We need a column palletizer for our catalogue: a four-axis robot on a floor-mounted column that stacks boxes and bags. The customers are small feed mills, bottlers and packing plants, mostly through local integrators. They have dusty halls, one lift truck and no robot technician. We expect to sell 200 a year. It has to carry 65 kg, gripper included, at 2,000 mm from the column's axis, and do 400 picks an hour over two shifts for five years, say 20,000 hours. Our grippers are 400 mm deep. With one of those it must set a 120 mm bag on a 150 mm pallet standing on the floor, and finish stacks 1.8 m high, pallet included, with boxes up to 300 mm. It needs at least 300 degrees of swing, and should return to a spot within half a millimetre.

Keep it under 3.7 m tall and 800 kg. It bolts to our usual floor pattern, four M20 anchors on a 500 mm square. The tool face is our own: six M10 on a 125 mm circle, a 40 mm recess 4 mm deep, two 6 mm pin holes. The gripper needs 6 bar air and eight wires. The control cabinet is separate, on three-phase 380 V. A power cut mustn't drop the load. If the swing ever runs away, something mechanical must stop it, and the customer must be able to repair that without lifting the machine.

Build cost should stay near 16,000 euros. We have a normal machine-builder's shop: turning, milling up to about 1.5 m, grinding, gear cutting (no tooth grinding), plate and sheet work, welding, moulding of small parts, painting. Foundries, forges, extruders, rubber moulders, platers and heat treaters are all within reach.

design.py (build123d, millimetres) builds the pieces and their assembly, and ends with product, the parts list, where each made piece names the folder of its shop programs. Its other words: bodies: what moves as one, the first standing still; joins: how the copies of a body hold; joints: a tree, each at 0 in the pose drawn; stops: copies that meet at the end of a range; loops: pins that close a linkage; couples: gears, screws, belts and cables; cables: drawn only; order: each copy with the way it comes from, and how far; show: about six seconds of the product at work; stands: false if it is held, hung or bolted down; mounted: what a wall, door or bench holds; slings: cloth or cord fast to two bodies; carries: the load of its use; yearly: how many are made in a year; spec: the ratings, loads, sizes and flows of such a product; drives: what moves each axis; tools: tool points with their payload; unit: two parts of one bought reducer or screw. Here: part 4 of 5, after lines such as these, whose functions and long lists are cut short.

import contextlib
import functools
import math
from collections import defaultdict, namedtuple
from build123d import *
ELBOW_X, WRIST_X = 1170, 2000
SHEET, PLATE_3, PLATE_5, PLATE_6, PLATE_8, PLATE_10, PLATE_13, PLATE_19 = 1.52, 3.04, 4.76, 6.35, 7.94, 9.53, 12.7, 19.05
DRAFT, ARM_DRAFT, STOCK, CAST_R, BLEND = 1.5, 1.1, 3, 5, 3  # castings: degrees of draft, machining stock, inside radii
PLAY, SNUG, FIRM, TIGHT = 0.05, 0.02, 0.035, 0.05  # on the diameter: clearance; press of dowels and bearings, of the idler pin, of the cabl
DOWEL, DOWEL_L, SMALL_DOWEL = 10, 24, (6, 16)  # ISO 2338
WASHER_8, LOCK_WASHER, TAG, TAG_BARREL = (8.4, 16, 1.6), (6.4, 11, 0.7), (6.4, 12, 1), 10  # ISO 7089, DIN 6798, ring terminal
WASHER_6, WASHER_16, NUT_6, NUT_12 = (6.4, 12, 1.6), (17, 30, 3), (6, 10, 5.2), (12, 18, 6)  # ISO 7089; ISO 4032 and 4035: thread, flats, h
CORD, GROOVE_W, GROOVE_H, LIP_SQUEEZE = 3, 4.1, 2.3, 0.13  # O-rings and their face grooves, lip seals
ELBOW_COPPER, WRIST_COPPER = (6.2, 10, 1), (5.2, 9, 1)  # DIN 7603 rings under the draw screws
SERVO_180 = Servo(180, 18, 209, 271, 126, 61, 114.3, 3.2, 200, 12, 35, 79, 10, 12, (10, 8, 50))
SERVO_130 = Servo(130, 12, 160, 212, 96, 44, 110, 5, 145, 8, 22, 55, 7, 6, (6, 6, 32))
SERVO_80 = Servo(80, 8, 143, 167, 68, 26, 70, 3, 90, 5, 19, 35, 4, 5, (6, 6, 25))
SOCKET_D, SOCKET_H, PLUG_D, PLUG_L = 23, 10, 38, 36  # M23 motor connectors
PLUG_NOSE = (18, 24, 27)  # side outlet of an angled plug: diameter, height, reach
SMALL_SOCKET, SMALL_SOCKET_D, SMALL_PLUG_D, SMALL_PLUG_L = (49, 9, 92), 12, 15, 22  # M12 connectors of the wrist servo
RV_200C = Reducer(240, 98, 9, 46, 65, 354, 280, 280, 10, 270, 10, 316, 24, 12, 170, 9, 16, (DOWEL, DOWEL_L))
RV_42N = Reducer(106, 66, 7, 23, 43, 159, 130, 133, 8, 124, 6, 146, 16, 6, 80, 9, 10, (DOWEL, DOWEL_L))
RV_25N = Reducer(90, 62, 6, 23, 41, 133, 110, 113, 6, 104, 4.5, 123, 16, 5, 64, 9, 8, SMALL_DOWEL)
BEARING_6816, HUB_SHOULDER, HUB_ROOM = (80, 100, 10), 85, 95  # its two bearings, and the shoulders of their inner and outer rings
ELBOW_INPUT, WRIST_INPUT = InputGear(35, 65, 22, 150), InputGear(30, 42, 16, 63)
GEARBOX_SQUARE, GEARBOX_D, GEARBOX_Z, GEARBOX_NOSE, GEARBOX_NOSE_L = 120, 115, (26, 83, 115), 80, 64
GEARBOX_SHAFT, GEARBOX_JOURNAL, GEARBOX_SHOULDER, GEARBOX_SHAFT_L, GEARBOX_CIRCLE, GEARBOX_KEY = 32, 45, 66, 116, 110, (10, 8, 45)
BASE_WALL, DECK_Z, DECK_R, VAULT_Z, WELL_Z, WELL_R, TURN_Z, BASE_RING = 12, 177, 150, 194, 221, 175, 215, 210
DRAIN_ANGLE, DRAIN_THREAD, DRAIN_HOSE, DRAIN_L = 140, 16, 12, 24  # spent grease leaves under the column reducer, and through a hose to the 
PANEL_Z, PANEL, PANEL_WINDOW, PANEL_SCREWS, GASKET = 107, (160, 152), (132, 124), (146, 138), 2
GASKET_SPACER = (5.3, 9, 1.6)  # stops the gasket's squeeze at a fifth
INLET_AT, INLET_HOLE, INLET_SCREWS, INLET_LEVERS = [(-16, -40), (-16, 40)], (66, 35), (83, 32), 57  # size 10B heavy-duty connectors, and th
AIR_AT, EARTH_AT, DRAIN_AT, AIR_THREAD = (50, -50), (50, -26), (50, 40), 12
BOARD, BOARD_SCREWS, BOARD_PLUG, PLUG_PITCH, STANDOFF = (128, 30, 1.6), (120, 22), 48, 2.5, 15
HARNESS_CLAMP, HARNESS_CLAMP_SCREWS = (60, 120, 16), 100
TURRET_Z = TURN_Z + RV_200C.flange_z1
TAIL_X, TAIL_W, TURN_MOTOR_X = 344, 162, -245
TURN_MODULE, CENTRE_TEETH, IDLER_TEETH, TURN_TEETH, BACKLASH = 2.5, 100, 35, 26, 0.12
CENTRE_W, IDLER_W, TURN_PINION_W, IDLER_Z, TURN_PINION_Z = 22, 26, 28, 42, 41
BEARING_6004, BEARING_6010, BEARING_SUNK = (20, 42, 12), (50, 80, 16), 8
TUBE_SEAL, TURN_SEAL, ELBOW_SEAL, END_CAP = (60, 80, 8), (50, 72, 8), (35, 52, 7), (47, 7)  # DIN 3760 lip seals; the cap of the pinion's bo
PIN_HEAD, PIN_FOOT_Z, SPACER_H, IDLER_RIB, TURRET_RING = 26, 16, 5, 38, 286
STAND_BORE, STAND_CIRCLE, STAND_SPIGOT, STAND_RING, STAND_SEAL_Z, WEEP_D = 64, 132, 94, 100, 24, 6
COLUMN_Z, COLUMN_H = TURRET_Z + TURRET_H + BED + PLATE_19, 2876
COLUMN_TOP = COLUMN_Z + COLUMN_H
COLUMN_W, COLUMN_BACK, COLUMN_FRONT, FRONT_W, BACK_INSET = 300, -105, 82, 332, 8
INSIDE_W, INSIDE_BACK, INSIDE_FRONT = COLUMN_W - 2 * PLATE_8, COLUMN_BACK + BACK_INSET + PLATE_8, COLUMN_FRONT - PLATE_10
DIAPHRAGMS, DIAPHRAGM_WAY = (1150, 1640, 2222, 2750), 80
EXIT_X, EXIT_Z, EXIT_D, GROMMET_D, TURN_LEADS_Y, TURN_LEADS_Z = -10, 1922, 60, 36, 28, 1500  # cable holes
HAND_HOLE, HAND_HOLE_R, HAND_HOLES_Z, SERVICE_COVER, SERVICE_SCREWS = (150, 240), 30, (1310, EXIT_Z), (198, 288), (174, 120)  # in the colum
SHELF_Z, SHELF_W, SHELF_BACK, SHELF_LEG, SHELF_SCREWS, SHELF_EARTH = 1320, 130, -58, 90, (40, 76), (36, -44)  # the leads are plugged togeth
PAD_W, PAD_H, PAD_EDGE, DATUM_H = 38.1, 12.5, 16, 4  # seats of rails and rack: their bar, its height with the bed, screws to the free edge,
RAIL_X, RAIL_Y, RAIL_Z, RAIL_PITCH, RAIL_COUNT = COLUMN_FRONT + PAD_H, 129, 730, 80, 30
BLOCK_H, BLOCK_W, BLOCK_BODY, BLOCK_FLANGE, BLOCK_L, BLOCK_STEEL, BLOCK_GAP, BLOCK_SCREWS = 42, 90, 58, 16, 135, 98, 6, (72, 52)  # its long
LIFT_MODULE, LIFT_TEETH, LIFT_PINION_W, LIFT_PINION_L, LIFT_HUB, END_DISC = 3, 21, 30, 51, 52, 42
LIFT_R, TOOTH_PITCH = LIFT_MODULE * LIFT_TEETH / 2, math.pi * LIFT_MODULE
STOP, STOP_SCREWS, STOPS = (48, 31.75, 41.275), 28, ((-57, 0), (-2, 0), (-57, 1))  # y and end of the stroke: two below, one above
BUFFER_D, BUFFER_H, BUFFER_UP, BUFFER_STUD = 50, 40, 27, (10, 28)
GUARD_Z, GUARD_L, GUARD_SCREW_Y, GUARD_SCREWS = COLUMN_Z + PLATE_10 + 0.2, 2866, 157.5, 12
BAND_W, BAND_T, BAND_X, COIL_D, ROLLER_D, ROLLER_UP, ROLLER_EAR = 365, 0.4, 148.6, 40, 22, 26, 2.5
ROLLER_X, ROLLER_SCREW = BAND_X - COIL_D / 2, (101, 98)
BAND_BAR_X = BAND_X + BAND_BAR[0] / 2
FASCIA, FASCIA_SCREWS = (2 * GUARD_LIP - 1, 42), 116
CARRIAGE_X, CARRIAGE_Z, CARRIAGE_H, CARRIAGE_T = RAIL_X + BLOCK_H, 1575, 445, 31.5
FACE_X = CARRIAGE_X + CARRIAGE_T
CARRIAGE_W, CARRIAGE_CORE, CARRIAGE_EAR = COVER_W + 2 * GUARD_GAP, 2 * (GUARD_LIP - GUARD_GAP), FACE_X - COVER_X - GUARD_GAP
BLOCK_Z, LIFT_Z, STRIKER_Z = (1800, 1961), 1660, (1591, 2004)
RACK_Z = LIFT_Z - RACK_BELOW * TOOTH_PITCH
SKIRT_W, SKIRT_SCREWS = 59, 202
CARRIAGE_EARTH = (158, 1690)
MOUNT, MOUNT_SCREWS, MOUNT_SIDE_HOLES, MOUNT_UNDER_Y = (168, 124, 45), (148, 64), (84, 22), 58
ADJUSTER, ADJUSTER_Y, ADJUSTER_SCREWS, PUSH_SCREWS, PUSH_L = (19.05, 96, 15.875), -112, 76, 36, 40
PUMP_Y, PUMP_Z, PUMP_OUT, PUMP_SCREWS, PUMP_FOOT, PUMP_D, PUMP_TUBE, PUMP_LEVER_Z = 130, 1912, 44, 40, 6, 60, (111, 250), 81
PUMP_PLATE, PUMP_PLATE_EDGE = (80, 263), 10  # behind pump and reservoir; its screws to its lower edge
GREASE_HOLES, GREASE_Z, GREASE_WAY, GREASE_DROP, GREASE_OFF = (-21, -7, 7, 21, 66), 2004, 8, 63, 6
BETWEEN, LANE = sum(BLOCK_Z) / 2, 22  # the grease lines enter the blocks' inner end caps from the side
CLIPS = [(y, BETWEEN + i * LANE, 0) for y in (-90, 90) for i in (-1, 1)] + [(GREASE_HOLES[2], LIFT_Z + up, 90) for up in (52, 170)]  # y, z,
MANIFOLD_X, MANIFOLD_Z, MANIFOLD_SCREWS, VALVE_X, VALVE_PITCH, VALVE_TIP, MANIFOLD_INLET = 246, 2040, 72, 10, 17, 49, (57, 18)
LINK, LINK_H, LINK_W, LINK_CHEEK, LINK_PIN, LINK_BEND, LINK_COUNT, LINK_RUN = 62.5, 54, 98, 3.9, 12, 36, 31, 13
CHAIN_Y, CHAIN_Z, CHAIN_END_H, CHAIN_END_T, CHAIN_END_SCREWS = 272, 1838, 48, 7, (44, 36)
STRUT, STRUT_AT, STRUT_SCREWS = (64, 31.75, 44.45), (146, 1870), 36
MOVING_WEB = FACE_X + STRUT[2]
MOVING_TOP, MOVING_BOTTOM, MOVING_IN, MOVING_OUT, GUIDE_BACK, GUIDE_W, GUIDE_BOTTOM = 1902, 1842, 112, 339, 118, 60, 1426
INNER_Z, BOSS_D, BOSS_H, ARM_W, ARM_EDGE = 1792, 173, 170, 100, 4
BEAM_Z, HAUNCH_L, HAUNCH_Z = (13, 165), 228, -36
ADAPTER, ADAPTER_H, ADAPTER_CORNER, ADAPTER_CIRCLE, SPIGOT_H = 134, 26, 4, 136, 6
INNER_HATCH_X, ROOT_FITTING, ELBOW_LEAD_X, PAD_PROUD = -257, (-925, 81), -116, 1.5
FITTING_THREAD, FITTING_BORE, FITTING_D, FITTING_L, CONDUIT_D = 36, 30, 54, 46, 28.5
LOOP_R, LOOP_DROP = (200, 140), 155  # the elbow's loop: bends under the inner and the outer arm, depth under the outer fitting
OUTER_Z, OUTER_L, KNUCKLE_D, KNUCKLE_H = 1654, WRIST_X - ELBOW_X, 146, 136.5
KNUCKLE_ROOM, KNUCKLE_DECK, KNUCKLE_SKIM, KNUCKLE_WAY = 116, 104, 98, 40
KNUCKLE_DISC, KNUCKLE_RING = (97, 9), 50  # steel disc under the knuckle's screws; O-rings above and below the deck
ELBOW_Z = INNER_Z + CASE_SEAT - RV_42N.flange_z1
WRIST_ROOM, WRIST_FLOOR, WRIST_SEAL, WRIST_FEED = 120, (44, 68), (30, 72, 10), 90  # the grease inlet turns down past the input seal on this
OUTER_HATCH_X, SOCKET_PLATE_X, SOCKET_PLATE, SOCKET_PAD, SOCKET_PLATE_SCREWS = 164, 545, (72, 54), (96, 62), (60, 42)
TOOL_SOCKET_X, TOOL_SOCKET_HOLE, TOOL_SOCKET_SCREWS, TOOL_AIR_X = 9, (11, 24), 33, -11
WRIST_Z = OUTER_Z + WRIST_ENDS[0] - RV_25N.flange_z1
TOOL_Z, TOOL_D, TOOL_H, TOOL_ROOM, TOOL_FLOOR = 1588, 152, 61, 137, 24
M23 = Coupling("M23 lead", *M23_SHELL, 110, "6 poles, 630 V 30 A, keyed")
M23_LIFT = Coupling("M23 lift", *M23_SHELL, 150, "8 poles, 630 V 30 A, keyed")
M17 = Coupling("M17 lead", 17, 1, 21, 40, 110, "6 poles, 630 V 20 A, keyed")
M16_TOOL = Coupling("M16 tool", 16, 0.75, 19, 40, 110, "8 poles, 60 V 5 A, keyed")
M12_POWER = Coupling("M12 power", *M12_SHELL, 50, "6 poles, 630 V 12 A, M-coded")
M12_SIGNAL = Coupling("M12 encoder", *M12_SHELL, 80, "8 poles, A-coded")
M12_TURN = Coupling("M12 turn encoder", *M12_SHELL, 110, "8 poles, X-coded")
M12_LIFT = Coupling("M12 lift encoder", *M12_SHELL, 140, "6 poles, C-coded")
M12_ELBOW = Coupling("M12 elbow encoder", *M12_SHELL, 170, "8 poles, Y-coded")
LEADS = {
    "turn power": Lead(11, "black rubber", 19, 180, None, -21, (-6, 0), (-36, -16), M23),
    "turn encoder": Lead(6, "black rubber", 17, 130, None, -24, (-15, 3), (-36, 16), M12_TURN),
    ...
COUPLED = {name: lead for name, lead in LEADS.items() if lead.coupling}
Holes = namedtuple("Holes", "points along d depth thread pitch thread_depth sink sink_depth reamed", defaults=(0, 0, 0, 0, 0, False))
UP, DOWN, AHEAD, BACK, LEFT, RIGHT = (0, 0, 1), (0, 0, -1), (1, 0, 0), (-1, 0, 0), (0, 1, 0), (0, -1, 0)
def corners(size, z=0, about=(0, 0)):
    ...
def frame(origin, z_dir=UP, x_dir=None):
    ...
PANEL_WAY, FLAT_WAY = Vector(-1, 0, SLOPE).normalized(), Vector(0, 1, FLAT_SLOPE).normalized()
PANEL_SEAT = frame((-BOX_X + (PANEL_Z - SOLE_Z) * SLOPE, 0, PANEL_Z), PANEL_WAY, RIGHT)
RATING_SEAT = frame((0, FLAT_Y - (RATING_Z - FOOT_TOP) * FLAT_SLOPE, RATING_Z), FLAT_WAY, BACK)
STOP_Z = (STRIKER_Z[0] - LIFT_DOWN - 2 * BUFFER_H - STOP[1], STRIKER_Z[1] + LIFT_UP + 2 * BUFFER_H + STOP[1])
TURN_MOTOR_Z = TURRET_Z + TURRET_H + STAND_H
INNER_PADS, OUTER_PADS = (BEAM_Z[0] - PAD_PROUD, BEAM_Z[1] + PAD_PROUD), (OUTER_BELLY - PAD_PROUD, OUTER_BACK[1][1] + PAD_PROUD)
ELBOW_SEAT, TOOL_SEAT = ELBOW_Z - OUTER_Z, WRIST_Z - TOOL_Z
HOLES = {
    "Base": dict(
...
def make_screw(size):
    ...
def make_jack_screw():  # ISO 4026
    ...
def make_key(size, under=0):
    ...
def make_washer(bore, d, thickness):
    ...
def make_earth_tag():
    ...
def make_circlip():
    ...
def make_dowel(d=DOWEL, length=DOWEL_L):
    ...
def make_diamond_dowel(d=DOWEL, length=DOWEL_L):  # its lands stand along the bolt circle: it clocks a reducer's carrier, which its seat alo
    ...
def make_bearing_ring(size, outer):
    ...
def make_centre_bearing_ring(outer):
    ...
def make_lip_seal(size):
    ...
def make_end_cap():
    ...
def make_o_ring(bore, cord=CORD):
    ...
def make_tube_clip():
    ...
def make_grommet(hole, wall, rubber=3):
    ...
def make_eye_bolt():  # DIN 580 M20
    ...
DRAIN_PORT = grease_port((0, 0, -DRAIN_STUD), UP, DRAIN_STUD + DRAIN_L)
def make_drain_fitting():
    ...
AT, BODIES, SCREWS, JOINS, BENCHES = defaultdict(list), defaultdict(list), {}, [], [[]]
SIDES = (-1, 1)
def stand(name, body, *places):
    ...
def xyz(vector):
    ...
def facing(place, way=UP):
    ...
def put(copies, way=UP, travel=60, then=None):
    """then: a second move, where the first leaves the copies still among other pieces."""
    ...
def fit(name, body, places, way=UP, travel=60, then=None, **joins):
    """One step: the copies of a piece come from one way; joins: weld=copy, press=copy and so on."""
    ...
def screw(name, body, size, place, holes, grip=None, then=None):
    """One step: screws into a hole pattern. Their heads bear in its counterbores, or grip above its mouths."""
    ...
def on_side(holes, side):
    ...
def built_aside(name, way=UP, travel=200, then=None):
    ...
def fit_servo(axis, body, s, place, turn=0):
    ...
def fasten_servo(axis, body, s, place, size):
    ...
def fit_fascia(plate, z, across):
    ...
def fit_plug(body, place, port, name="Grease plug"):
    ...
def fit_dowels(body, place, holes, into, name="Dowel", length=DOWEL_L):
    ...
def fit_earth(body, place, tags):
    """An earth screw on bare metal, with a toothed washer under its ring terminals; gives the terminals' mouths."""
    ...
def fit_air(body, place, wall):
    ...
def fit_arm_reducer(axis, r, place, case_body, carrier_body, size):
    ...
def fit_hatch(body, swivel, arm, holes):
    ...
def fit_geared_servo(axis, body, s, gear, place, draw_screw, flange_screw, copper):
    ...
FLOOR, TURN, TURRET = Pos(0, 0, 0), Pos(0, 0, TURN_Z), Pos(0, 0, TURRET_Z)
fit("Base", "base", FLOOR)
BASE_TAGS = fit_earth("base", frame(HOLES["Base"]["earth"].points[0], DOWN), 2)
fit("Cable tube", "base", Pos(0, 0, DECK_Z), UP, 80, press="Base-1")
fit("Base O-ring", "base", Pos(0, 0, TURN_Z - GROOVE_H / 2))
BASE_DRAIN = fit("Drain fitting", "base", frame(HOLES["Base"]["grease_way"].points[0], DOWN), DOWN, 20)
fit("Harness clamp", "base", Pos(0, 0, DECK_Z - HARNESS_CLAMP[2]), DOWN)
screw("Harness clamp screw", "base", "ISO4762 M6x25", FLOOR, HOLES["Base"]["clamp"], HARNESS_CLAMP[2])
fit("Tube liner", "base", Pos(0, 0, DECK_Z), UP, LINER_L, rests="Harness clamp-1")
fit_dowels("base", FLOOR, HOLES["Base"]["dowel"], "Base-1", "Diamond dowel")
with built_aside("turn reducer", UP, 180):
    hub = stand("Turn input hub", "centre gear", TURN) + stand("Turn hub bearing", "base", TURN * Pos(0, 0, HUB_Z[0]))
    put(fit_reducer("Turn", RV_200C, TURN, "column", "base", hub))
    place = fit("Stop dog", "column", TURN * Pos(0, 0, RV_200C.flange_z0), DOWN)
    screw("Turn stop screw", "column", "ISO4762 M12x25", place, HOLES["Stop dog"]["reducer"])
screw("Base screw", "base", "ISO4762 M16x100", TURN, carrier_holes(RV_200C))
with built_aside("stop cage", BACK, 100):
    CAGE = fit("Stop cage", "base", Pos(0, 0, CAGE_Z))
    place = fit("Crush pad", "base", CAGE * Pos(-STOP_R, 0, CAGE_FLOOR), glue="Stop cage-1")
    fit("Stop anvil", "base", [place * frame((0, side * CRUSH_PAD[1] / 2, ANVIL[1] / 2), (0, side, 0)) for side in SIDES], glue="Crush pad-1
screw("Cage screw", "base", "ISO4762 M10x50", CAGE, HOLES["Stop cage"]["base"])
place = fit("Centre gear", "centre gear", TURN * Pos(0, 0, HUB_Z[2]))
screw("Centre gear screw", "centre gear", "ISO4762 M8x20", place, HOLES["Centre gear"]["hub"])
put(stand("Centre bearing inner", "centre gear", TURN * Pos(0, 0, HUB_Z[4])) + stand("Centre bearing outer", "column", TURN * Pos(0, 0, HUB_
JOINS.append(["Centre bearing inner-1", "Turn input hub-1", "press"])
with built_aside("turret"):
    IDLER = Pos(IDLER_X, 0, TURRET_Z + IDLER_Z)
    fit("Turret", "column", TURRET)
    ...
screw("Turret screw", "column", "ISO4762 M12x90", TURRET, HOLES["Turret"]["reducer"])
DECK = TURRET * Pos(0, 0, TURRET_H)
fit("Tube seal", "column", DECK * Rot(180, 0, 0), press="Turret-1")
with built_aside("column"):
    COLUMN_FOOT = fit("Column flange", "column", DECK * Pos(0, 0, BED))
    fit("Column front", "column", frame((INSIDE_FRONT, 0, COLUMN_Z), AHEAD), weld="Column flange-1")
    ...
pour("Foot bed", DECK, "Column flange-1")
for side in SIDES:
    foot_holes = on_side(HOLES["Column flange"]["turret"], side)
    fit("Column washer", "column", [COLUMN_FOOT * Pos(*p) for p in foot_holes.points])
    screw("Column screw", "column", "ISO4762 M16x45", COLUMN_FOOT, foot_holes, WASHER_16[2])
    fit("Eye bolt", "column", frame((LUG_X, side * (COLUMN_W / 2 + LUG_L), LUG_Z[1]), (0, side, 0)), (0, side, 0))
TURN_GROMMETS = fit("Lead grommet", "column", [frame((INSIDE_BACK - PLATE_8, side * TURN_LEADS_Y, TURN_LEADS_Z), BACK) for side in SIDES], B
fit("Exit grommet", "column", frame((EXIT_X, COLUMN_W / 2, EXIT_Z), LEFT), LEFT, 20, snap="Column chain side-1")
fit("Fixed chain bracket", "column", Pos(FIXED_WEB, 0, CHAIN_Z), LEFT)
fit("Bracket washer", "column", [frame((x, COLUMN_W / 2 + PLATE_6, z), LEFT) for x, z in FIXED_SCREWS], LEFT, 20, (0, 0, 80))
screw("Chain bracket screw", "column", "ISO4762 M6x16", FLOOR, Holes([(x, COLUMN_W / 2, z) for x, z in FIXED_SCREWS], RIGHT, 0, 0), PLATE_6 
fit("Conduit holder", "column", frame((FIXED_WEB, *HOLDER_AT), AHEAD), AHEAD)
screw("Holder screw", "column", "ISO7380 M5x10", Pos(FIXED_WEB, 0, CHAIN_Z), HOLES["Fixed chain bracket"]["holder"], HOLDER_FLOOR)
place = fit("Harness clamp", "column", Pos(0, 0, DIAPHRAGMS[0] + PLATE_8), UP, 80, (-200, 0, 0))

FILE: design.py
screw("Harness clamp screw", "column", "ISO4762 M6x25", place, HARNESS_CLAMP_HOLES, then=(-200, 0, 80))
with built_aside("plug shelf", BACK, 200):
    SHELF = fit("Plug shelf", "column", Pos(0, 0, SHELF_Z))
    fit_air("column", SHELF * Pos(*LEADS["air"].shelf, PLATE_6), PLATE_6)
    for lead in COUPLED.values():
        fit(f"{lead.coupling.name} feed-through", "column", SHELF * Pos(*lead.shelf, PLATE_6), UP, 25)
    SHELF_TAGS = fit_earth("column", SHELF * frame((*SHELF_EARTH, PLATE_6), UP, LEFT), 2)
screw("Shelf screw", "column", "ISO4762 M6x16", SHELF, SHELF_HOLES)
for lead in sorted(COUPLED.values(), key=lambda lead: -lead.shelf[0]):
    for mouth in PLUG_MOUTHS:
        fit(f"{lead.coupling.name} plug", "column", SHELF * Pos(*lead.shelf, PLATE_6) * mouth, facing(mouth), 16, (-200, 0, 0))
fit("Service cover", "column", [frame((INSIDE_BACK - PLATE_8, 0, z), BACK) for z in HAND_HOLES_Z], BACK)
screw("Service cover screw", "column", "ISO7380 M6x10", AT["Column back"][0], HOLES["Column back"]["covers"], PLATE_3)

# column drive
PINION_TURN = 180 / TURN_TEETH
with built_aside("motor stand"):
    STAND = fit("Motor stand", "column", DECK * Pos(TURN_MOTOR_X, 0, 0))
    fit("Turn input seal", "column", STAND * frame((0, 0, STAND_SEAL_Z), DOWN), DOWN, press="Motor stand-1")
    with built_aside("turn pinion", DOWN, 100):  # pressed in by the bearing's outer ring, with a tube that passes over the teeth
        place = fit("Turn pinion", "turn rotor", Pos(TURN_MOTOR_X, 0, TURRET_Z + TURN_PINION_Z) * Rot(0, 0, PINION_TURN))
        put(stand("Pinion bearing inner", "turn rotor", place * Pos(0, 0, JOURNAL_Z)) + stand("Pinion bearing outer", "column", place * Pos(0, 0, JOURNAL_Z)), UP, 90)
        fit("Pinion circlip", "turn rotor", place * Pos(0, 0, CLIP_Z), UP, 70, snap="Turn pinion-1")
        fit("End cap", "turn rotor", place, DOWN, press="Turn pinion-1")
    JOINS += [["Pinion bearing inner-1", "Turn pinion-1", "press"], ["Pinion bearing outer-1", "Motor stand-1", "press"]]
    fit("Stand O-ring", "column", STAND * Pos(0, 0, GROOVE_H / 2), DOWN)
screw("Motor stand screw", "column", "ISO4762 M8x80", STAND, HOLES["Motor stand"]["turret"])
TURN_MOTOR = Pos(TURN_MOTOR_X, 0, TURN_MOTOR_Z)
with built_aside("turn motor"):
    fit_servo("Turn", "column", SERVO_180, TURN_MOTOR, PINION_TURN)
fasten_servo("Turn", "column", SERVO_180, TURN_MOTOR, "ISO4762 M12x35")

# The master rail, on the rack's side, is pressed against its shoulder as it is screwed down. The second rail and the rack have no shoulder:
# each is set parallel to it, to 0.02, by a dial gauge on one of its blocks; the rack swings on its one dowel until it is tight.
for side in (1, -1):
    place = fit("Guide rail", "column", frame((RAIL_X, side * RAIL_Y, RAIL_Z), AHEAD), AHEAD)
    screw("Rail screw", "column", "ISO4762 M8x30", place, RAIL_HOLES)
fit_dowels("column", AT["Rack pad"][0] * Pos(0, 0, PAD_H - PLATE_10), HOLES["Rack pad"]["dowel"], "Rack pad-1")
place = fit("Rack", "column", frame((RAIL_X, LIFT_R, RACK_Z), AHEAD), AHEAD)
screw("Rack screw", "column", "ISO4762 M8x35", place, RACK_HOLES)

# stops and the fixed half of the cover
for y, end in STOPS:
    place = fit("Stop block", "column", frame((COLUMN_FRONT, y, STOP_Z[end]), AHEAD, RIGHT if end else LEFT), AHEAD)
    screw("Stop screw", "column", "ISO4762 M10x55", place, HOLES["Stop block"]["screws"])
    fit("Buffer", "column", place * frame(HOLES["Stop block"]["buffer"].points[0], LEFT), facing(place, LEFT), 30)
with built_aside("sill", LEFT, 400):
    fit_fascia(fit("Sill", "column", Pos(0, 0, COLUMN_Z)), FASCIA[1] / 2, LEFT)
LOWER_ROLLER = fit("Band roller", "column", Pos(ROLLER_X, 0, COLUMN_Z + PLATE_10), LEFT, 400)
screw("Sill screw", "column", "ISO4762 M6x25", LOWER_ROLLER, ROLLER_HOLES)
for place, way in ((frame((0, 0, GUARD_Z + GUARD_L), DOWN), RIGHT), (Pos(0, 0, GUARD_Z), LEFT)):
    fit("Side guard", "column", place, way)
    screw("Guard screw", "column", "ISO7380 M5x12", place, HOLES["Side guard"]["column"])
for side in SIDES:
    fit("Guide block", "carriage", [frame((RAIL_X, side * RAIL_Y, z), AHEAD) for z in BLOCK_Z], UP, COLUMN_TOP + BLOCK_L - BLOCK_Z[0])
with built_aside("top cap"):
    CAP = fit("Top cap", "column", Pos(0, 0, COLUMN_TOP))
    UPPER_ROLLER = fit("Band roller", "column", frame((ROLLER_X, 0, COLUMN_TOP), DOWN), DOWN)
    screw("Roller screw", "column", "ISO4762 M6x12", UPPER_ROLLER, ROLLER_HOLES)
    fit_fascia(CAP, PLATE_10 - FASCIA[1] / 2, RIGHT)
screw("Cap screw", "column", "ISO7380 M8x20", CAP, HOLES["Top cap"]["column"])

# carriage and the moving half of the cover
PLATE_HOLES = HOLES["Carriage plate"]
with built_aside("carriage", AHEAD):
    CARRIAGE = fit("Carriage plate", "carriage", frame((CARRIAGE_X, 0, CARRIAGE_Z), AHEAD))
    for pins in ("dowels", "block_pins"):
        fit_dowels("carriage", CARRIAGE, PLATE_HOLES[pins], "Carriage plate-1")
    fit("Tube clip", "carriage", [frame((CARRIAGE_X, y, z), BACK) * Rot(0, 0, angle) for y, z, angle in CLIPS], BACK, press="Carriage plate-1")
    for y, end in STOPS:
        place = fit("Stop block", "carriage", frame((CARRIAGE_X, y, STRIKER_Z[end]), BACK), BACK)
        screw("Stop screw", "carriage", "ISO4762 M10x55", place, HOLES["Stop block"]["screws"])
        way = Vector(RIGHT if end else LEFT)  # at each stop two buffers meet face to face
        fit("Buffer", "carriage", place * frame(way * STOP[1] / 2 + (0, 0, BUFFER_UP), way), facing(place, way), 30)
screw("Block screw", "carriage", "ISO4762 M10x35", CARRIAGE, PLATE_HOLES["blocks"])
for k, (name, roller, z, way) in enumerate((("Lower band", LOWER_ROLLER, CARRIAGE_Z, DOWN), ("Upper band", UPPER_ROLLER, CARRIAGE_Z + CARRIAGE_H, UP))):
    BENCHES[-1].append({"put": stand(name, "column", roller * Pos(0, 0, ROLLER_UP)), "in_place": "wound"})
    JOINS.append([f"{name}-1", f"Band roller-{k + 1}", "linked"])
    place = fit("Band bar", "carriage", frame((BAND_BAR_X, 0, z), way), AHEAD, glue=f"{name}-1")
    screw("Band bar screw", "carriage", "ISO7380 M6x12", place, BAND_BAR_HOLES)
for side, holes in zip(SIDES, ("right_skirt", "left_skirt")):
    fit("Skirt", "carriage", frame((FACE_X - SKIRT_W / 2, side * CARRIAGE_W / 2, CARRIAGE_Z + CARRIAGE_H / 2), (0, side, 0)), (0, side, 0))
    screw("Skirt screw", "carriage", "ISO7380 M5x10", CARRIAGE, PLATE_HOLES[holes], PLATE_3)
screw("Blanking screw", "carriage", "ISO7380 M6x10", CARRIAGE, PLATE_HOLES["spares"])
CARRIAGE_TAG, = fit_earth("carriage", frame((FACE_X, *CARRIAGE_EARTH), AHEAD, DOWN), 1)

# lift drive
LIFT = frame((FACE_X, 0, LIFT_Z), AHEAD)
GEARBOX = LIFT * Pos(0, 0, MOUNT[2])
LIFT_MOTOR = GEARBOX * Pos(0, 0, GEARBOX_Z[2])
with built_aside("lift gearbox", AHEAD):
    put(stand("Gearbox case", "carriage", GEARBOX) + stand("Gearbox output", "lift pinion", GEARBOX) + stand("Gearbox sun", "lift rotor", GEARBOX))
    fit("Gearbox mount", "carriage", LIFT, BACK, 130)
    screw("Gearbox screw", "carriage", "ISO4762 M10x50", LIFT, HOLES["Gearbox mount"]["gearbox"])
    fit("Gearbox key", "lift pinion", GEARBOX * key_place(GEARBOX_SHAFT, GEARBOX_SHAFT_L, GEARBOX_KEY), LEFT, 10, press="Gearbox output-1")
    LIFT_PINION = fit("Lift pinion", "lift pinion", GEARBOX * Pos(0, 0, -GEARBOX_SHOULDER - LIFT_PINION_L), BACK)
    fit("End disc", "lift pinion", LIFT_PINION * Rot(180, 0, 0), BACK)
    screw("Pinion screw", "lift pinion", "ISO7380 M10x25", LIFT_PINION, Holes([(0, 0, 0)], UP, 0, 0), PLATE_5)
    underside = HOLES["Gearbox mount"]["underside"]
    fit("Mount washer", "carriage", [LIFT * frame(p, RIGHT) for p in underside.points], DOWN)
    screw("Mount blanking screw", "carriage", "ISO4762 M8x12", LIFT, underside, WASHER_8[2])
fit("Mount washer", "carriage", [GEARBOX * Pos(*p) for p in corners(MOUNT_SCREWS)], AHEAD)
screw("Mount screw", "carriage", "ISO4762 M8x60", CARRIAGE, PLATE_HOLES["mount"], MOUNT[2] + WASHER_8[2])
with built_aside("mesh adjuster", AHEAD):
    place = fit("Mesh adjuster", "carriage", LIFT * Pos(ADJUSTER_Y, 0, 0))
    pushers = HOLES["Mesh adjuster"]["push"]
    screw("Push screw", "carriage", f"ISO4017 M6x{PUSH_L}", place, pushers, PUSH_L + MOUNT[0] / 2 + ADJUSTER_Y - ADJUSTER[0] / 2)
    fit("Lock nut", "carriage", [place * frame((-x, y, z), AHEAD) for x, y, z in pushers.points], LEFT, 25)
screw("Adjuster screw", "carriage", "ISO4762 M6x25", place, HOLES["Mesh adjuster"]["carriage"])
with built_aside("lift motor", AHEAD):
    fit_servo("Lift", "carriage", SERVO_130, LIFT_MOTOR)
fasten_servo("Lift", "carriage", SERVO_130, LIFT_MOTOR, "ISO4762 M8x25")

# inner arm and elbow
INNER = fit("Inner arm", "carriage", Pos(ELBOW_X, 0, INNER_Z), AHEAD)
for side in SIDES:
    screw("Root screw", "carriage", "ISO4762 M12x50", INNER, on_side(HOLES["Inner arm"]["root"], side))
ELBOW = Pos(ELBOW_X, 0, ELBOW_Z)
fit_arm_reducer("Elbow", RV_42N, ELBOW, "carriage", "outer arm", "ISO4762 M6x30")
with built_aside("elbow adapter"):
    place = fit("Elbow adapter", "carriage", INNER * Pos(0, 0, BOSS_H))
    fit("Elbow input seal", "carriage", place * frame((0, 0, 2 * ELBOW_SEAL[2]), DOWN), press="Elbow adapter-1")
    fit("Elbow O-ring", "carriage", place * Pos(0, 0, GROOVE_H / 2), DOWN)
screw("Adapter screw", "carriage", "ISO4762 M6x30", place, HOLES["Elbow adapter"]["arm"])
ELBOW_MOTOR = place * Pos(0, 0, ADAPTER_H) * Rot(0, 0, 180)
fit("Arm grommet", "carriage", INNER * Pos(ELBOW_LEAD_X, 0, BEAM_Z[1]), UP, 20, snap="Inner arm-1")
fit_geared_servo("Elbow", "carriage", SERVO_130, ELBOW_INPUT, ELBOW_MOTOR, "ISO4762 M6x110", "ISO4762 M8x25", ELBOW_COPPER)
ROOT_INLET = fit("Conduit fitting", "carriage", INNER * frame(HOLES["Inner arm"]["fitting"].points[0], LEFT), LEFT)
INNER_OUTLET = fit_hatch("carriage", "inner swivel", INNER, HOLES["Inner arm"])

# outer arm and wrist
with built_aside("outer arm", DOWN, 60):
    OUTER = fit("Outer arm", "outer arm", Pos(ELBOW_X, 0, OUTER_Z))
    fit_dowels("outer arm", OUTER, HOLES["Outer arm"]["dowel"], "Outer arm-1", "Diamond dowel")
    fit("Knuckle O-ring", "outer arm", OUTER * Pos(0, 0, ELBOW_SEAT - GROOVE_H / 2))
    fit("Wrist input seal", "outer arm", OUTER * frame((OUTER_L, 0, WRIST_FLOOR[0] + WRIST_SEAL[2]), DOWN), DOWN, 70, press="Outer arm-1")
with built_aside("knuckle disc", DOWN, 120):
    place = fit("Knuckle disc", "outer arm", OUTER * Pos(0, 0, KNUCKLE_DECK + STOCK - KNUCKLE_DISC[1]))
    fit("Knuckle O-ring", "outer arm", place * Pos(0, 0, KNUCKLE_DISC[1] - GROOVE_H / 2))
    fit_plug("outer arm", place, HOLES["Knuckle disc"]["grease_out"])
screw("Knuckle screw", "outer arm", "ISO4762 M10x50", place, HOLES["Knuckle disc"]["screws"])
fit("Elbow lid", "outer arm", OUTER * Pos(0, 0, -SHEET), DOWN)
screw("Lid screw", "outer arm", "ISO7380 M4x10", OUTER, HOLES["Outer arm"]["lid"], SHEET)
WRIST = Pos(WRIST_X, 0, WRIST_Z)
fit_arm_reducer("Wrist", RV_25N, WRIST, "outer arm", "flange", "ISO4762 M5x30")
WRIST_MOTOR = OUTER * Pos(OUTER_L, 0, WRIST_FLOOR[1]) * Rot(0, 0, 180)
fit_geared_servo("Wrist", "outer arm", SERVO_80, WRIST_INPUT, WRIST_MOTOR, "ISO4762 M5x40", "ISO4762 M5x20", WRIST_COPPER)
with built_aside("tool flange", DOWN, 70):
    place = fit("Tool flange", "flange", Pos(WRIST_X, 0, TOOL_Z))
    fit_dowels("flange", place, HOLES["Tool flange"]["dowel"], "Tool flange-1", "Flange dowel", SMALL_DOWEL[1])
    fit("Flange O-ring", "flange", place * Pos(0, 0, TOOL_SEAT - GROOVE_H / 2))
    fit_plug("flange", place, HOLES["Tool flange"]["grease_out"], "Flange plug")
screw("Flange screw", "flange", "ISO4762 M8x25", place, HOLES["Tool flange"]["reducer"])
OUTER_INLET = fit_hatch("outer arm", "outer swivel", OUTER, HOLES["Outer arm"])
with built_aside("socket plate"):
    SOCKETS = fit("Socket plate", "outer arm", OUTER * Pos(SOCKET_PLATE_X, 0, OUTER_PADS[1]))
    AIR_OUTLET = fit_air("outer arm", SOCKETS * Pos(TOOL_AIR_X, 0, PLATE_3), PLATE_3)
    TOOL_SOCKET = fit("Tool socket", "outer arm", SOCKETS * Pos(TOOL_SOCKET_X, 0, PLATE_3))
    screw("Tool socket screw", "outer arm", "ISO4762 M3x8", SOCKETS, HOLES["Socket plate"]["socket"], 4)
screw("Socket plate screw", "outer arm", "ISO7380 M4x12", OUTER, HOLES["Outer arm"]["sockets"], PLATE_3)

# central lubrication
fit("Pump plate", "carriage", frame((FACE_X, PUMP_Y, PUMP_Z - PUMP_PLATE_EDGE + PUMP_PLATE[1] / 2), AHEAD), AHEAD)
PUMP = Pos(FACE_X + PLATE_3, PUMP_Y, PUMP_Z)
put([stand(name, "carriage", PUMP)[0] for name in ("Grease pump", "Pump reservoir", "Pump cap", "Pump lever")], AHEAD)
screw("Pump screw", "carriage", "ISO4762 M6x20", CARRIAGE, PLATE_HOLES["pump"], PLATE_3 + PUMP_FOOT)
with built_aside("distributor"):
    fit("Distributor bracket", "carriage", Pos(MANIFOLD_X, 0, INNER_Z + INNER_PADS[1]))
    fit("Tube grommet", "carriage", [frame((MANIFOLD_X, (k - 1.5) * VALVE_PITCH, MANIFOLD_Z - GREASE_DROP), AHEAD) for k in range(4)], AHEAD, snap="Distributor bracket-1")
    MANIFOLD = fit("Grease distributor", "carriage", Pos(MANIFOLD_X, 0, MANIFOLD_Z), AHEAD)
    screw("Distributor screw", "carriage", "ISO4762 M5x10", MANIFOLD, MANIFOLD_HOLES, PLATE_3)
screw("Distributor bracket screw", "carriage", "ISO4762 M6x12", INNER, HOLES["Inner arm"]["bracket"], PLATE_3)

# drag chain
LINKS = [f"link {k + 1}" for k in range(LINK_COUNT)]
fit("Chain strut", "carriage", frame((FACE_X, *STRUT_AT), AHEAD), LEFT, 100)
place = fit("Moving chain bracket", "carriage", Pos(MOVING_WEB, 0, CHAIN_Z), LEFT, 100)
screw("Strut screw", "carriage", "ISO4762 M8x60", CARRIAGE, PLATE_HOLES["strut"], STRUT[2] + PLATE_6)
screw("Bracket corner screw", "carriage", "ISO7380 M5x6", place, HOLES["Moving chain bracket"]["wing"])
CHAIN_ENDS = [Pos(CHAIN_PINS[0]), Pos(CHAIN_PINS[-1]) * Rot(0, 0, 180)]
for name, body, place in zip(("Fixed chain end", "Moving chain end"), ("column", "carriage"), CHAIN_ENDS):
    fit(name, body, place, DOWN, 470)
    screw("Chain end screw", body, "ISO4762 M6x25", place, CHAIN_END_HOLES, PLATE_6)
    seats = [place * frame(Vector(p) + (CHAIN_END_T, 0, 0), AHEAD) for p in CHAIN_END_HOLES.points]
    fit("Bracket washer", body, seats, facing(place, AHEAD), 20)
    fit("Chain end nut", body, [spot * Pos(0, 0, WASHER_6[2]) for spot in seats], facing(place, AHEAD), 20)
for link, pin, heading in zip(LINKS, CHAIN_PINS, chain_headings(0)):  # "opened": the cheeks spread and snap over the pins
    BENCHES[-1].append({"put": stand("Chain link", link, Pos(pin) * Rot(0, -heading, 0)), "in_place": "opened"})
for k, way in ((0, BACK), (LINK_COUNT - 1, AHEAD)):
    fit("Cable clamp", LINKS[k], AT["Chain link"][k] * Pos(0, 0, -LINK / 2), way, clamp=f"Chain link-{k + 1}")

# connector panel and rating plate
PANEL_HOLES = HOLES["Connector panel"]
fit("Panel gasket", "base", PANEL_SEAT, xyz(PANEL_WAY))
fit("Gasket spacer", "base", [PANEL_SEAT * Pos(*p) for p in corners(PANEL_SCREWS)], xyz(PANEL_WAY))
with built_aside("connector panel", xyz(PANEL_WAY)):
    PANEL_PLACE = fit("Connector panel", "base", PANEL_SEAT * Pos(0, 0, GASKET_SPACER[2]))
    POWER_INLET, SIGNAL_INLET = (fit(name, "base", PANEL_PLACE * Pos(*spot, PLATE_5), xyz(PANEL_WAY)) for name, spot in zip(("Power inlet", "Signal inlet"), INLET_AT))
    screw("Inlet screw", "base", "ISO4762 M4x8", PANEL_PLACE, PANEL_HOLES["inlets"], 4)
    AIR_INLET = fit_air("base", PANEL_PLACE * Pos(*AIR_AT, PLATE_5), PLATE_5)
    PANEL_DRAIN = fit("Drain fitting", "base", PANEL_PLACE * frame((*DRAIN_AT, 0), DOWN), xyz(-PANEL_WAY))
    fit_plug("base", PANEL_DRAIN, DRAIN_PORT)
    screw("Earth screw", "base", "ISO4762 M6x16", PANEL_PLACE, PANEL_HOLES["earth"])
    place = fit("Toothed washer", "base", PANEL_PLACE * frame((*EARTH_AT, 0), DOWN), xyz(-PANEL_WAY)) * Pos(0, 0, LOCK_WASHER[2])
    PANEL_TAGS = [fit("Earth tag", "base", place * Pos(0, 0, k * TAG[2]) * Rot(0, 0, 180 * k), xyz(-PANEL_WAY)) for k in range(2)]
    fit("Lock nut", "base", place * Pos(0, 0, 2 * TAG[2]), xyz(-PANEL_WAY))
    fit("Standoff", "base", [PANEL_PLACE * frame(p, DOWN) for p in corners(BOARD_SCREWS)], xyz(-PANEL_WAY))
    BATTERY = fit("Battery board", "base", PANEL_PLACE * frame((0, 0, -STANDOFF), DOWN), xyz(-PANEL_WAY))
    screw("Board screw", "base", "ISO4762 M3x6", BATTERY, Holes(corners(BOARD_SCREWS, BOARD[2]), DOWN, 0, 0))
screw("Panel screw", "base", "ISO4762 M5x16", FLOOR, HOLES["Base"]["panel"], GASKET_SPACER[2] + PLATE_5)
fit("Rating plate", "base", RATING_SEAT, xyz(FLAT_WAY))
screw("Rating plate screw", "base", "ISO7380 M4x6", FLOOR, HOLES["Base"]["rating_plate"], SHEET)

# ---------------------------------------------------------------- harness
ROUTES = {name: [] for name in LEADS}


def rounded(path, radius):
    """Points and directions along a path whose corners are bent to the radius."""
    path = [Vector(p) for p in path]
    ways = [(b - a).normalized() for a, b in zip(path, path[1:])]
    points = [(path[0], ways[0])]
    for corner, before, after in zip(path[1:], ways, ways[1:]):
        half = math.radians(before.get_angle(after)) / 2
        middle = corner + (after - before).normalized() * radius * (1 / math.cos(half) - 1)
        points += [(corner - before * radius * math.tan(half), before), (middle, (before + after).normalized()), (corner + after * radius * math.tan(half), after)]
    points.append((path[-1], ways[-1]))
    return [b for a, b in zip([None] + points, points) if a is None or (b[0] - a[0]).length > 0.5]


def lay(names, body, path, radius=40, across=AHEAD, spread=1):
    """Lays leads as one round bundle; across: where angle 0 of the bundle points at the start; spread under 1 draws them closer."""
    across, last = Vector(across), None
    for spot, way in rounded(path, radius):
        if last is not None and last.get_angle(way) > 0.01:
            across = across.rotate(Axis((0, 0, 0), last.cross(way)), last.get_angle(way))
        last = way
        for name in names:
            offset = across.rotate(Axis((0, 0, 0), way), LEADS[name].angle) * LEADS[name].ring * spread
            ROUTES[name].append([body, xyz(spot + offset), xyz(way)])
    return across


def single(body, path, radius):
    return [[body, xyz(spot), xyz(way)] for spot, way in rounded(path, radius)]


def spot_on(place, z, x=0, y=0):
    return (place * Pos(x, y, z)).position

def branch(name, body, *path):
    """Takes one lead on from where it left the bundle."""
    ROUTES[name] += single(body, [ROUTES[name][-1][1], *path], 3.2 * LEADS[name].d)[1:]


def plug_ends(axis, s, motor):
    length = SMALL_PLUG_L if s is SERVO_80 else PLUG_L
    return [(f"{axis} {kind}", Vector(ROUTES[f"{axis} {kind}"][-1][1]), spot_on(motor * socket, length)) for kind, socket in zip(("power", "encoder"), servo_sockets(s))]


def nose_of(kind, k):
    return AT[f"Angled {kind} plug"][k] * frame((PLUG_NOSE[2], 0, PLUG_NOSE[1]), AHEAD)


bundle = [name for name in LEADS if name != "earth"]
for name in bundle:
    start = spot_on(AIR_INLET, -14) if name == "air" else spot_on(POWER_INLET if "power" in name else SIGNAL_INLET, -16, LEADS[name].pin)
    ROUTES[name].append(["base", xyz(start), xyz(-PANEL_WAY)])
across = lay(bundle, "base", [(-200, -30, 85), (-135, -135, 85), (60, -135, 85), (150, -70, 85), (150, 0, 85), (95, 0, 85)], 54, DOWN)  # slack to draw the panel out
ROUTES["earth"] += single("base", [BASE_TAGS[1].position, spot_on(BASE_TAGS[1], 60), (-40, 70, 85), (140, 70, 85), (140, 20, 85), (120, 10, 80)], 20)
lay(list(LEADS), "base", [(90, 0, 85), (75, 0, 85)], across=across)
CABLES = []
for name, lead in LEADS.items():  # torsion leads: 165 degrees over the 981 mm between the two clamps are 168 degrees a metre
    x, y = lead.tight
    ROUTES[name] += single("base", [(x, y, DECK_Z - HARNESS_CLAMP[2] - 4), (x, y, DECK_Z)], 0)
    ROUTES[name] += single("column", [(x, y, DIAPHRAGMS[0] + PLATE_8), (x, y, DIAPHRAGMS[0] + PLATE_8 + HARNESS_CLAMP[2] + 2)], 0)
    if name == "earth":
        tag, above = (spot.position for spot in SHELF_TAGS)
        ROUTES[name] += single("column", [tag + (0, -28, -40), tag + (0, -28, 20), tag + (0, 0, 20), tag], 13)
    else:
        ends = (SOCKET_H - STUB - lead.coupling.length, COLLAR_H + lead.coupling.length) if lead.coupling else (-14, 16)
        below, above = (spot_on(SHELF, PLATE_6 + z, *lead.shelf) for z in ends)
        ROUTES[name].append(["column", xyz(below), list(UP)])
    CABLES.append({"d": lead.d, "finish": lead.finish, "through": ROUTES[name]})
    ROUTES[name] = [["column", xyz(above), list(UP)]]  # from here each is a ready-made lead, drawn in from its motor with the slim plug first
for k, kind in enumerate(("power", "encoder")):  # out of the column's back and down to the turn motor
    here, hole, nose = Vector(ROUTES[f"turn {kind}"][-1][1]), TURN_GROMMETS[k].position, nose_of(kind, 0).position
    ROUTES[f"turn {kind}"] += single("column", [(here.X, hole.Y, hole.Z - 40), (here.X, hole.Y, hole.Z), (nose.X - 10, hole.Y, hole.Z), (nose.X - 10, hole.Y, hole.Z - 60)], 36)
    ROUTES[f"turn {kind}"] += single("column", [nose + (0, 0, 150), nose], 0)
bundle = list(LEADS)[2:]
across = lay(bundle, "column", [(EXIT_X, 0, DIAPHRAGMS[1] - 40), (EXIT_X, 0, EXIT_Z), (EXIT_X, COLUMN_W / 2 + 15, EXIT_Z)], 80, BACK)
ROUTES["earth"].append(["column", xyz(CHAIN_PINS[0] + Vector(0, LEADS["earth"].lane, CHAIN_END_H + 4)), list(DOWN)])
for name in bundle:  # side by side through the drag chain
    ROUTES[name].append(["column", xyz(CHAIN_PINS[0] + Vector(0, LEADS[name].lane, 0)), list(DOWN)])
    ROUTES[name] += [[link, xyz(spot_on(place, -LINK / 2, 0, LEADS[name].lane)), facing(place, DOWN)] for link, place in zip(LINKS, AT["Chain link"])]
OVER_Z, DROP_X = MOVING_TOP + 45, MOVING_WEB + 62  # over the moving bracket and down in front of it
for name, here, plug in plug_ends("lift", SERVO_130, LIFT_MOTOR):
    branch(name, "carriage", (here.X, here.Y, OVER_Z), (DROP_X, here.Y, OVER_Z), (DROP_X, plug.Y + 45, plug.Z), (plug.X, plug.Y + 45, plug.Z), plug)
here, tag = Vector(ROUTES["earth"][-1][1]), CARRIAGE_TAG.position
branch("earth", "carriage", (here.X, here.Y, MOVING_TOP + 15), (MOVING_WEB + 25, here.Y, MOVING_TOP + 15), (MOVING_WEB + 25, tag.Y, tag.Z), tag)
bundle = bundle[3:]
top, root, outlet, inlet = CHAIN_PINS[-1], ROOT_INLET.position, INNER_OUTLET.position, OUTER_INLET.position
INNER_RUN, OUTER_RUN = INNER_Z + 48, OUTER_Z + 32  # under the windows' sills
arch = [(*spot, MOVING_TOP + 65) for spot in ((top.X, top.Y), (root.X, 195))]  # clear of the moving bracket's edge
across = lay(bundle, "carriage", [top + (0, 0, 52), *arch, (root.X, 170, root.Z), (root.X, -8, root.Z), (root.X + 100, 0, INNER_RUN), (outlet.X - 170, 0, INNER_RUN)], 42, BACK)
for kind, shift in (("power", 5), ("encoder", -6)):
    x, z, nose = ELBOW_X + ELBOW_LEAD_X + shift, INNER_RUN + 30 - shift, nose_of(kind, 1)
    path = [(outlet.X + 10, 0, z), (x, 0, z), (x, 0, INNER_Z + BOSS_H + 20), spot_on(nose, 28), nose.position]
    ROUTES[f"elbow {kind}"] += single("carriage", path, 3.2 * LEADS[f"elbow {kind}"].d)
bundle = bundle[2:]
across = lay(bundle, "carriage", [(outlet.X - 60, 0, INNER_RUN), (outlet.X, 0, INNER_RUN), outlet - (0, 0, FITTING_L)], 36, across, 0.8)
# Under the elbow hangs 730 mm of corrugated conduit. The swivels let it swing round as one flat loop, untwisted, whose tightest bend is R 100 at full elbow.
LOOP_Z = inlet.Z - FITTING_L - LOOP_DROP
LOOP = [("inner swivel", [(outlet.X, 0, LOOP_Z + LOOP_R[0]), (outlet.X, 0, LOOP_Z), (outlet.X + LOOP_R[0], 0, LOOP_Z)], LOOP_R[0]),
        ("outer swivel", [(inlet.X - LOOP_R[1], 0, LOOP_Z), (inlet.X, 0, LOOP_Z), inlet - (0, 0, FITTING_L)], LOOP_R[1])]
for half in LOOP:
    across = lay(bundle, *half, across, 0.8)
CABLES.append({"d": CONDUIT_D, "finish": "black plastic", "through": [["inner swivel", xyz(outlet - (0, 0, FITTING_L)), list(DOWN)], *single(*LOOP[0]), *single(*LOOP[1])]})
across = lay(bundle, "outer arm", [inlet, (inlet.X, 0, OUTER_RUN + 18), (inlet.X + 120, 0, OUTER_RUN), (SOCKETS.position.X - 110, 0, OUTER_RUN)], 35, across)
for name, end in (("tool", spot_on(TOOL_SOCKET, -8)), ("air", spot_on(AIR_OUTLET, -14))):
    ROUTES[name].append(["outer arm", xyz(end), list(UP)])
for name, here, plug in plug_ends("wrist", SERVO_80, WRIST_MOTOR):
    ROUTES[name] += single("outer arm", [(plug.X - 210, plug.Y, OUTER_RUN), (plug.X - 160, plug.Y, OUTER_RUN), (plug.X - 55, plug.Y, plug.Z - 40), plug - (0, 0, 40), plug], 28)

CABLES += [{"d": lead.d, "finish": lead.finish, "through": ROUTES[name]} for name, lead in LEADS.items()]
start, end = spot_on(BASE_DRAIN, DRAIN_L), spot_on(PANEL_DRAIN, DRAIN_L)
CABLES.append({"d": DRAIN_HOSE, "finish": "black plastic",
               "through": single("base", [start, start - (0, 0, 38), (start.X, -125, 120), (-140, -125, 125), spot_on(PANEL_DRAIN, 95), end], 3 * DRAIN_HOSE)})
WIRES = [(3, "green plastic", POWER_INLET * frame((28, -10, -16), DOWN), PANEL_TAGS[0] * Pos(-TAG[1], 0, TAG_BARREL))]  # protective earth
WIRES += [(1.5, "red plastic" if k > -2 else "black plastic", SIGNAL_INLET * frame((22 + 2 * k, -12, -16), DOWN), BATTERY * Pos(BOARD_PLUG, k * PLUG_PITCH, BOARD[2]))
          for k in range(-2, 3)]  # battery: the return, and a feed for each encoder
for d, finish, *ends in WIRES:
    depth = spot_on(PANEL_PLACE, -60).X
    CABLES.append({"d": d, "finish": finish, "through": single("base", [ends[0].position, *(spot_on(end, depth - end.position.X) for end in ends), ends[1].position], 10)})
start, end = PANEL_TAGS[1] * Pos(-TAG[1], 0, TAG_BARREL), BASE_TAGS[0]
CABLES.append({"d": 4, "finish": "green plastic", "through": single("base", [start.position, spot_on(start, 80), spot_on(end, 30), end.position], 15)})

GREASE_LINES = [[spot_on(PUMP, 74, PUMP_OUT, -38), spot_on(PUMP, 74, PUMP_OUT, -58), spot_on(MANIFOLD, PUMP_Z + 74 - MANIFOLD_Z, VALVE_X, MANIFOLD_INLET[0]),
                 spot_on(MANIFOLD, MANIFOLD_INLET[1], VALVE_X, MANIFOLD_INLET[0])]]
BEHIND, SLOT_Z = CARRIAGE_X - GREASE_OFF, MANIFOLD_Z - GREASE_DROP
for k, (y, side, up) in enumerate(zip(GREASE_HOLES, (-1, -1, 0, 1, 1), (1, -1, 0, -1, 1))):  # to the four blocks and the pinion
    valve = spot_on(MANIFOLD, -VALVE_TIP, VALVE_X, (k - 1.5) * VALVE_PITCH)
    out = [(MANIFOLD_X - 20, valve.Y, SLOT_Z)] if k < 4 else [(valve.X, y + 3, SLOT_Z), (MANIFOLD_X - 20, y, SLOT_Z)]
    end = ([(BEHIND, y, BETWEEN + LANE * up), (BEHIND, side * (RAIL_Y - BLOCK_BODY / 2 + 1), BETWEEN + LANE * up)] if side else
           [(BEHIND, y, LIFT_Z + 42), (BEHIND - 12, y, LIFT_Z + LIFT_R + LIFT_MODULE + 2)])
    GREASE_LINES.append([valve, (valve.X, valve.Y, SLOT_Z), *out, (FACE_X + 36, y, GREASE_Z), (BEHIND, y, GREASE_Z), *end])
CABLES += [{"d": 4, "finish": "black plastic", "through": single("carriage", line, 12.5)} for line in GREASE_LINES]

if __name__ == "__main__":
    assembly = Compound(children=[
        AT["Base"][0] * make_base(),  # Base-1
        *[place * make_washer(*LOCK_WASHER) for place in AT["Toothed washer"]],  # Toothed washer
        *[place * make_earth_tag() for place in AT["Earth tag"]],  # Earth tag
        *[place * make_screw(SCREWS["Bonding screw"]) for place in AT["Bonding screw"]],  # Bonding screw
        AT["Cable tube"][0] * make_cable_tube(),  # Cable tube-1
        AT["Base O-ring"][0] * make_o_ring(BASE_RING),  # Base O-ring-1
        *[place * make_drain_fitting() for place in AT["Drain fitting"]],  # Drain fitting
        *[place * make_harness_clamp() for place in AT["Harness clamp"]],  # Harness clamp
        *[place * make_screw(SCREWS["Harness clamp screw"]) for place in AT["Harness clamp screw"]],  # Harness clamp screw
        AT["Tube liner"][0] * make_tube_liner(),  # Tube liner-1
        AT["Stop dog"][0] * make_stop_dog(),  # Stop dog-1
        AT["Stop cage"][0] * make_stop_cage(),  # Stop cage-1
        AT["Crush pad"][0] * make_crush_pad(),  # Crush pad-1
        *[place * make_stop_anvil() for place in AT["Stop anvil"]],  # Stop anvil
        *[place * make_screw(SCREWS["Cage screw"]) for place in AT["Cage screw"]],  # Cage screw
        AT["Turn input hub"][0] * make_input_hub(),  # Turn input hub-1
        AT["Turn hub bearing"][0] * make_washer(BEARING_6816[0] + PLAY, *BEARING_6816[1:]),  # Turn hub bearing-1
        AT["Turn reducer case"][0] * make_reducer_case(RV_200C),  # Turn reducer case-1
        AT["Turn reducer carrier"][0] * make_reducer_carrier(RV_200C),  # Turn reducer carrier-1
        *[place * make_main_bearing(RV_200C) for place in AT["Turn main bearing"]],  # Turn main bearing
        AT["Turn reducer seal"][0] * make_reducer_seal(RV_200C),  # Turn reducer seal-1
        *[place * make_screw(SCREWS["Turn stop screw"]) for place in AT["Turn stop screw"]],  # Turn stop screw
        *[place * make_screw(SCREWS["Base screw"]) for place in AT["Base screw"]],  # Base screw
        AT["Centre gear"][0] * make_centre_gear(),  # Centre gear-1
        *[place * make_screw(SCREWS["Centre gear screw"]) for place in AT["Centre gear screw"]],  # Centre gear screw
        AT["Centre bearing inner"][0] * make_centre_bearing_ring(False),  # Centre bearing inner-1
        AT["Centre bearing outer"][0] * make_centre_bearing_ring(True),  # Centre bearing outer-1
        AT["Turret"][0] * make_turret(),  # Turret-1
        AT["Idler spacer"][0] * make_washer(BEARING_6004[0], PIN_HEAD - 1, SPACER_H),  # Idler spacer-1
        AT["Idler gear"][0] * make_idler_gear(),  # Idler gear-1
        *[place * make_bearing_ring(BEARING_6004, True) for place in AT["Idler bearing outer"]],  # Idler bearing outer
        *[place * make_bearing_ring(BEARING_6004, False) for place in AT["Idler bearing inner"]],  # Idler bearing inner
        AT["Idler shim"][0] * make_washer(BEARING_6004[0], PIN_HEAD - 1, IDLER_W - 2 * BEARING_6004[2]),  # Idler shim-1
        AT["Idler pin"][0] * make_idler_pin(),  # Idler pin-1
        AT["Turret O-ring"][0] * make_o_ring(TURRET_RING),  # Turret O-ring-1
        *[place * make_screw(SCREWS["Turret screw"]) for place in AT["Turret screw"]],  # Turret screw
        AT["Tube seal"][0] * make_lip_seal(TUBE_SEAL),  # Tube seal-1
        *[place * make_dowel() for place in AT["Dowel"]],  # Dowel
        *[place * make_diamond_dowel() for place in AT["Diamond dowel"]],  # Diamond dowel
        AT["Column flange"][0] * make_column_flange(),  # Column flange-1
        AT["Column front"][0] * make_column_front(),  # Column front-1
        AT["Column side"][0] * make_column_side(),  # Column side-1
        AT["Column chain side"][0] * make_column_chain_side(),  # Column chain side-1
        *[place * make_diaphragm() for place in AT["Diaphragm"]],  # Diaphragm
        AT["Column top plate"][0] * make_column_top_plate(),  # Column top plate-1
        AT["Column back"][0] * make_column_back(),  # Column back-1
        *[place * make_gusset() for place in AT["Gusset"]],  # Gusset
        *[place * make_lifting_lug() for place in AT["Lifting lug"]],  # Lifting lug
        *[place * make_rail_pad() for place in AT["Rail pad"]],  # Rail pad
        AT["Rack pad"][0] * make_rack_pad(),  # Rack pad-1
        AT["Second rail bed"][0] * make_second_rail_bed(),  # Second rail bed-1
        AT["Master rail bed"][0] * make_master_rail_bed(),  # Master rail bed-1
        AT["Rack bed"][0] * make_rack_bed(),  # Rack bed-1
        *[place * make_jack_screw() for place in AT["Jack screw"]],  # Jack screw
        AT["Foot bed"][0] * make_foot_bed(),  # Foot bed-1
        *[place * make_washer(*WASHER_16) for place in AT["Column washer"]],  # Column washer
        *[place * make_screw(SCREWS["Column screw"]) for place in AT["Column screw"]],  # Column screw
        *[place * make_eye_bolt() for place in AT["Eye bolt"]],  # Eye bolt
        *[place * make_grommet(GROMMET_D, PLATE_8) for place in AT["Lead grommet"]],  # Lead grommet
        AT["Exit grommet"][0] * make_grommet(EXIT_D, PLATE_8),  # Exit grommet-1
        AT["Fixed chain bracket"][0] * make_fixed_chain_bracket(),  # Fixed chain bracket-1
        *[place * make_washer(*WASHER_6) for place in AT["Bracket washer"]],  # Bracket washer
        *[place * make_screw(SCREWS["Chain bracket screw"]) for place in AT["Chain bracket screw"]],  # Chain bracket screw
        AT["Conduit holder"][0] * make_conduit_holder(),  # Conduit holder-1
        AT["Holder screw"][0] * make_screw(SCREWS["Holder screw"]),  # Holder screw-1
        AT["Plug shelf"][0] * make_plug_shelf(),  # Plug shelf-1
        AT["M23 lead feed-through"][0] * make_feed_through(M23),  # M23 lead feed-through-1
        AT["M23 lift feed-through"][0] * make_feed_through(M23_LIFT),  # M23 lift feed-through-1
        AT["M17 lead feed-through"][0] * make_feed_through(M17),  # M17 lead feed-through-1
        AT["M16 tool feed-through"][0] * make_feed_through(M16_TOOL),  # M16 tool feed-through-1
        AT["M12 power feed-through"][0] * make_feed_through(M12_POWER),  # M12 power feed-through-1
        AT["M12 encoder feed-through"][0] * make_feed_through(M12_SIGNAL),  # M12 encoder feed-through-1
        AT["M12 turn encoder feed-through"][0] * make_feed_through(M12_TURN),  # M12 turn encoder feed-through-1
        AT["M12 lift encoder feed-through"][0] * make_feed_through(M12_LIFT),  # M12 lift encoder feed-through-1
        AT["M12 elbow encoder feed-through"][0] * make_feed_through(M12_ELBOW),  # M12 elbow encoder feed-through-1
        *[place * make_screw(SCREWS["Shelf screw"]) for place in AT["Shelf screw"]],  # Shelf screw
        *[place * make_coded_plug(M23) for place in AT["M23 lead plug"]],  # M23 lead plug

        *[place * make_coded_plug(M23_LIFT) for place in AT["M23 lift plug"]],  # M23 lift plug
        *[place * make_coded_plug(M17) for place in AT["M17 lead plug"]],  # M17 lead plug
        *[place * make_coded_plug(M16_TOOL) for place in AT["M16 tool plug"]],  # M16 tool plug
        *[place * make_coded_plug(M12_TURN) for place in AT["M12 turn encoder plug"]],  # M12 turn encoder plug
        *[place * make_coded_plug(M12_LIFT) for place in AT["M12 lift encoder plug"]],  # M12 lift encoder plug
        *[place * make_coded_plug(M12_ELBOW) for place in AT["M12 elbow encoder plug"]],  # M12 elbow encoder plug
        *[place * make_service_cover() for place in AT["Service cover"]],  # Service cover
        *[place * make_screw(SCREWS["Service cover screw"]) for place in AT["Service cover screw"]],  # Service cover screw
        AT["Turn pinion"][0] * make_turn_pinion(),  # Turn pinion-1
        AT["Pinion bearing inner"][0] * make_bearing_ring(BEARING_6010, False),  # Pinion bearing inner-1
        AT["Pinion bearing outer"][0] * make_bearing_ring(BEARING_6010, True),  # Pinion bearing outer-1
        AT["Pinion circlip"][0] * make_circlip(),  # Pinion circlip-1
        AT["End cap"][0] * make_end_cap(),  # End cap-1
        AT["Motor stand"][0] * make_motor_stand(),  # Motor stand-1
        AT["Turn input seal"][0] * make_lip_seal(TURN_SEAL),  # Turn input seal-1
        AT["Stand O-ring"][0] * make_o_ring(STAND_RING),  # Stand O-ring-1
        *[place * make_screw(SCREWS["Motor stand screw"]) for place in AT["Motor stand screw"]],  # Motor stand screw
        AT["Turn motor housing"][0] * make_servo_housing(SERVO_180),  # Turn motor housing-1
        AT["Turn motor stator"][0] * make_servo_stator(SERVO_180),  # Turn motor stator-1
        AT["Turn motor brake"][0] * make_servo_brake(SERVO_180),  # Turn motor brake-1
        AT["Turn motor encoder"][0] * make_servo_encoder(SERVO_180),  # Turn motor encoder-1
        AT["Turn motor rotor"][0] * make_servo_rotor(SERVO_180),  # Turn motor rotor-1
        AT["Turn motor key"][0] * make_key(SERVO_180.key),  # Turn motor key-1
        *[place * make_plug(SOCKET_D, PLUG_D, PLUG_L) for place in AT["M23 power plug"]],  # M23 power plug
        *[place * make_plug(SOCKET_D, PLUG_D, PLUG_L) for place in AT["M23 encoder plug"]],  # M23 encoder plug
        *[place * make_screw(SCREWS["Turn motor screw"]) for place in AT["Turn motor screw"]],  # Turn motor screw
        *[place * make_guide_rail() for place in AT["Guide rail"]],  # Guide rail
        *[place * make_screw(SCREWS["Rail screw"]) for place in AT["Rail screw"]],  # Rail screw
        AT["Rack"][0] * make_rack(),  # Rack-1
        *[place * make_screw(SCREWS["Rack screw"]) for place in AT["Rack screw"]],  # Rack screw
        *[place * make_stop_block() for place in AT["Stop block"]],  # Stop block
        *[place * make_screw(SCREWS["Stop screw"]) for place in AT["Stop screw"]],  # Stop screw
        *[place * make_buffer() for place in AT["Buffer"]],  # Buffer
        AT["Sill"][0] * make_sill(),  # Sill-1
        *[place * make_fascia() for place in AT["Fascia"]],  # Fascia
        *[place * make_screw(SCREWS["Fascia screw"]) for place in AT["Fascia screw"]],  # Fascia screw
        *[place * make_band_roller() for place in AT["Band roller"]],  # Band roller
        *[place * make_screw(SCREWS["Sill screw"]) for place in AT["Sill screw"]],  # Sill screw
        *[place * make_side_guard() for place in AT["Side guard"]],  # Side guard
        *[place * make_screw(SCREWS["Guard screw"]) for place in AT["Guard screw"]],  # Guard screw
        *[place * make_guide_block() for place in AT["Guide block"]],  # Guide block
        AT["Top cap"][0] * make_top_cap(),  # Top cap-1
        *[place * make_screw(SCREWS["Roller screw"]) for place in AT["Roller screw"]],  # Roller screw
        *[place * make_screw(SCREWS["Cap screw"]) for place in AT["Cap screw"]],  # Cap screw
        AT["Carriage plate"][0] * make_carriage_plate(),  # Carriage plate-1
        *[place * make_tube_clip() for place in AT["Tube clip"]],  # Tube clip
        *[place * make_screw(SCREWS["Block screw"]) for place in AT["Block screw"]],  # Block screw
        AT["Lower band"][0] * make_lower_band(),  # Lower band-1
        *[place * make_band_bar() for place in AT["Band bar"]],  # Band bar
        *[place * make_screw(SCREWS["Band bar screw"]) for place in AT["Band bar screw"]],  # Band bar screw
        AT["Upper band"][0] * make_upper_band(),  # Upper band-1
        *[place * make_skirt() for place in AT["Skirt"]],  # Skirt
        *[place * make_screw(SCREWS["Skirt screw"]) for place in AT["Skirt screw"]],  # Skirt screw
        *[place * make_screw(SCREWS["Blanking screw"]) for place in AT["Blanking screw"]],  # Blanking screw
        AT["Gearbox case"][0] * make_gearbox_case(),  # Gearbox case-1
        AT["Gearbox output"][0] * make_gearbox_output(),  # Gearbox output-1
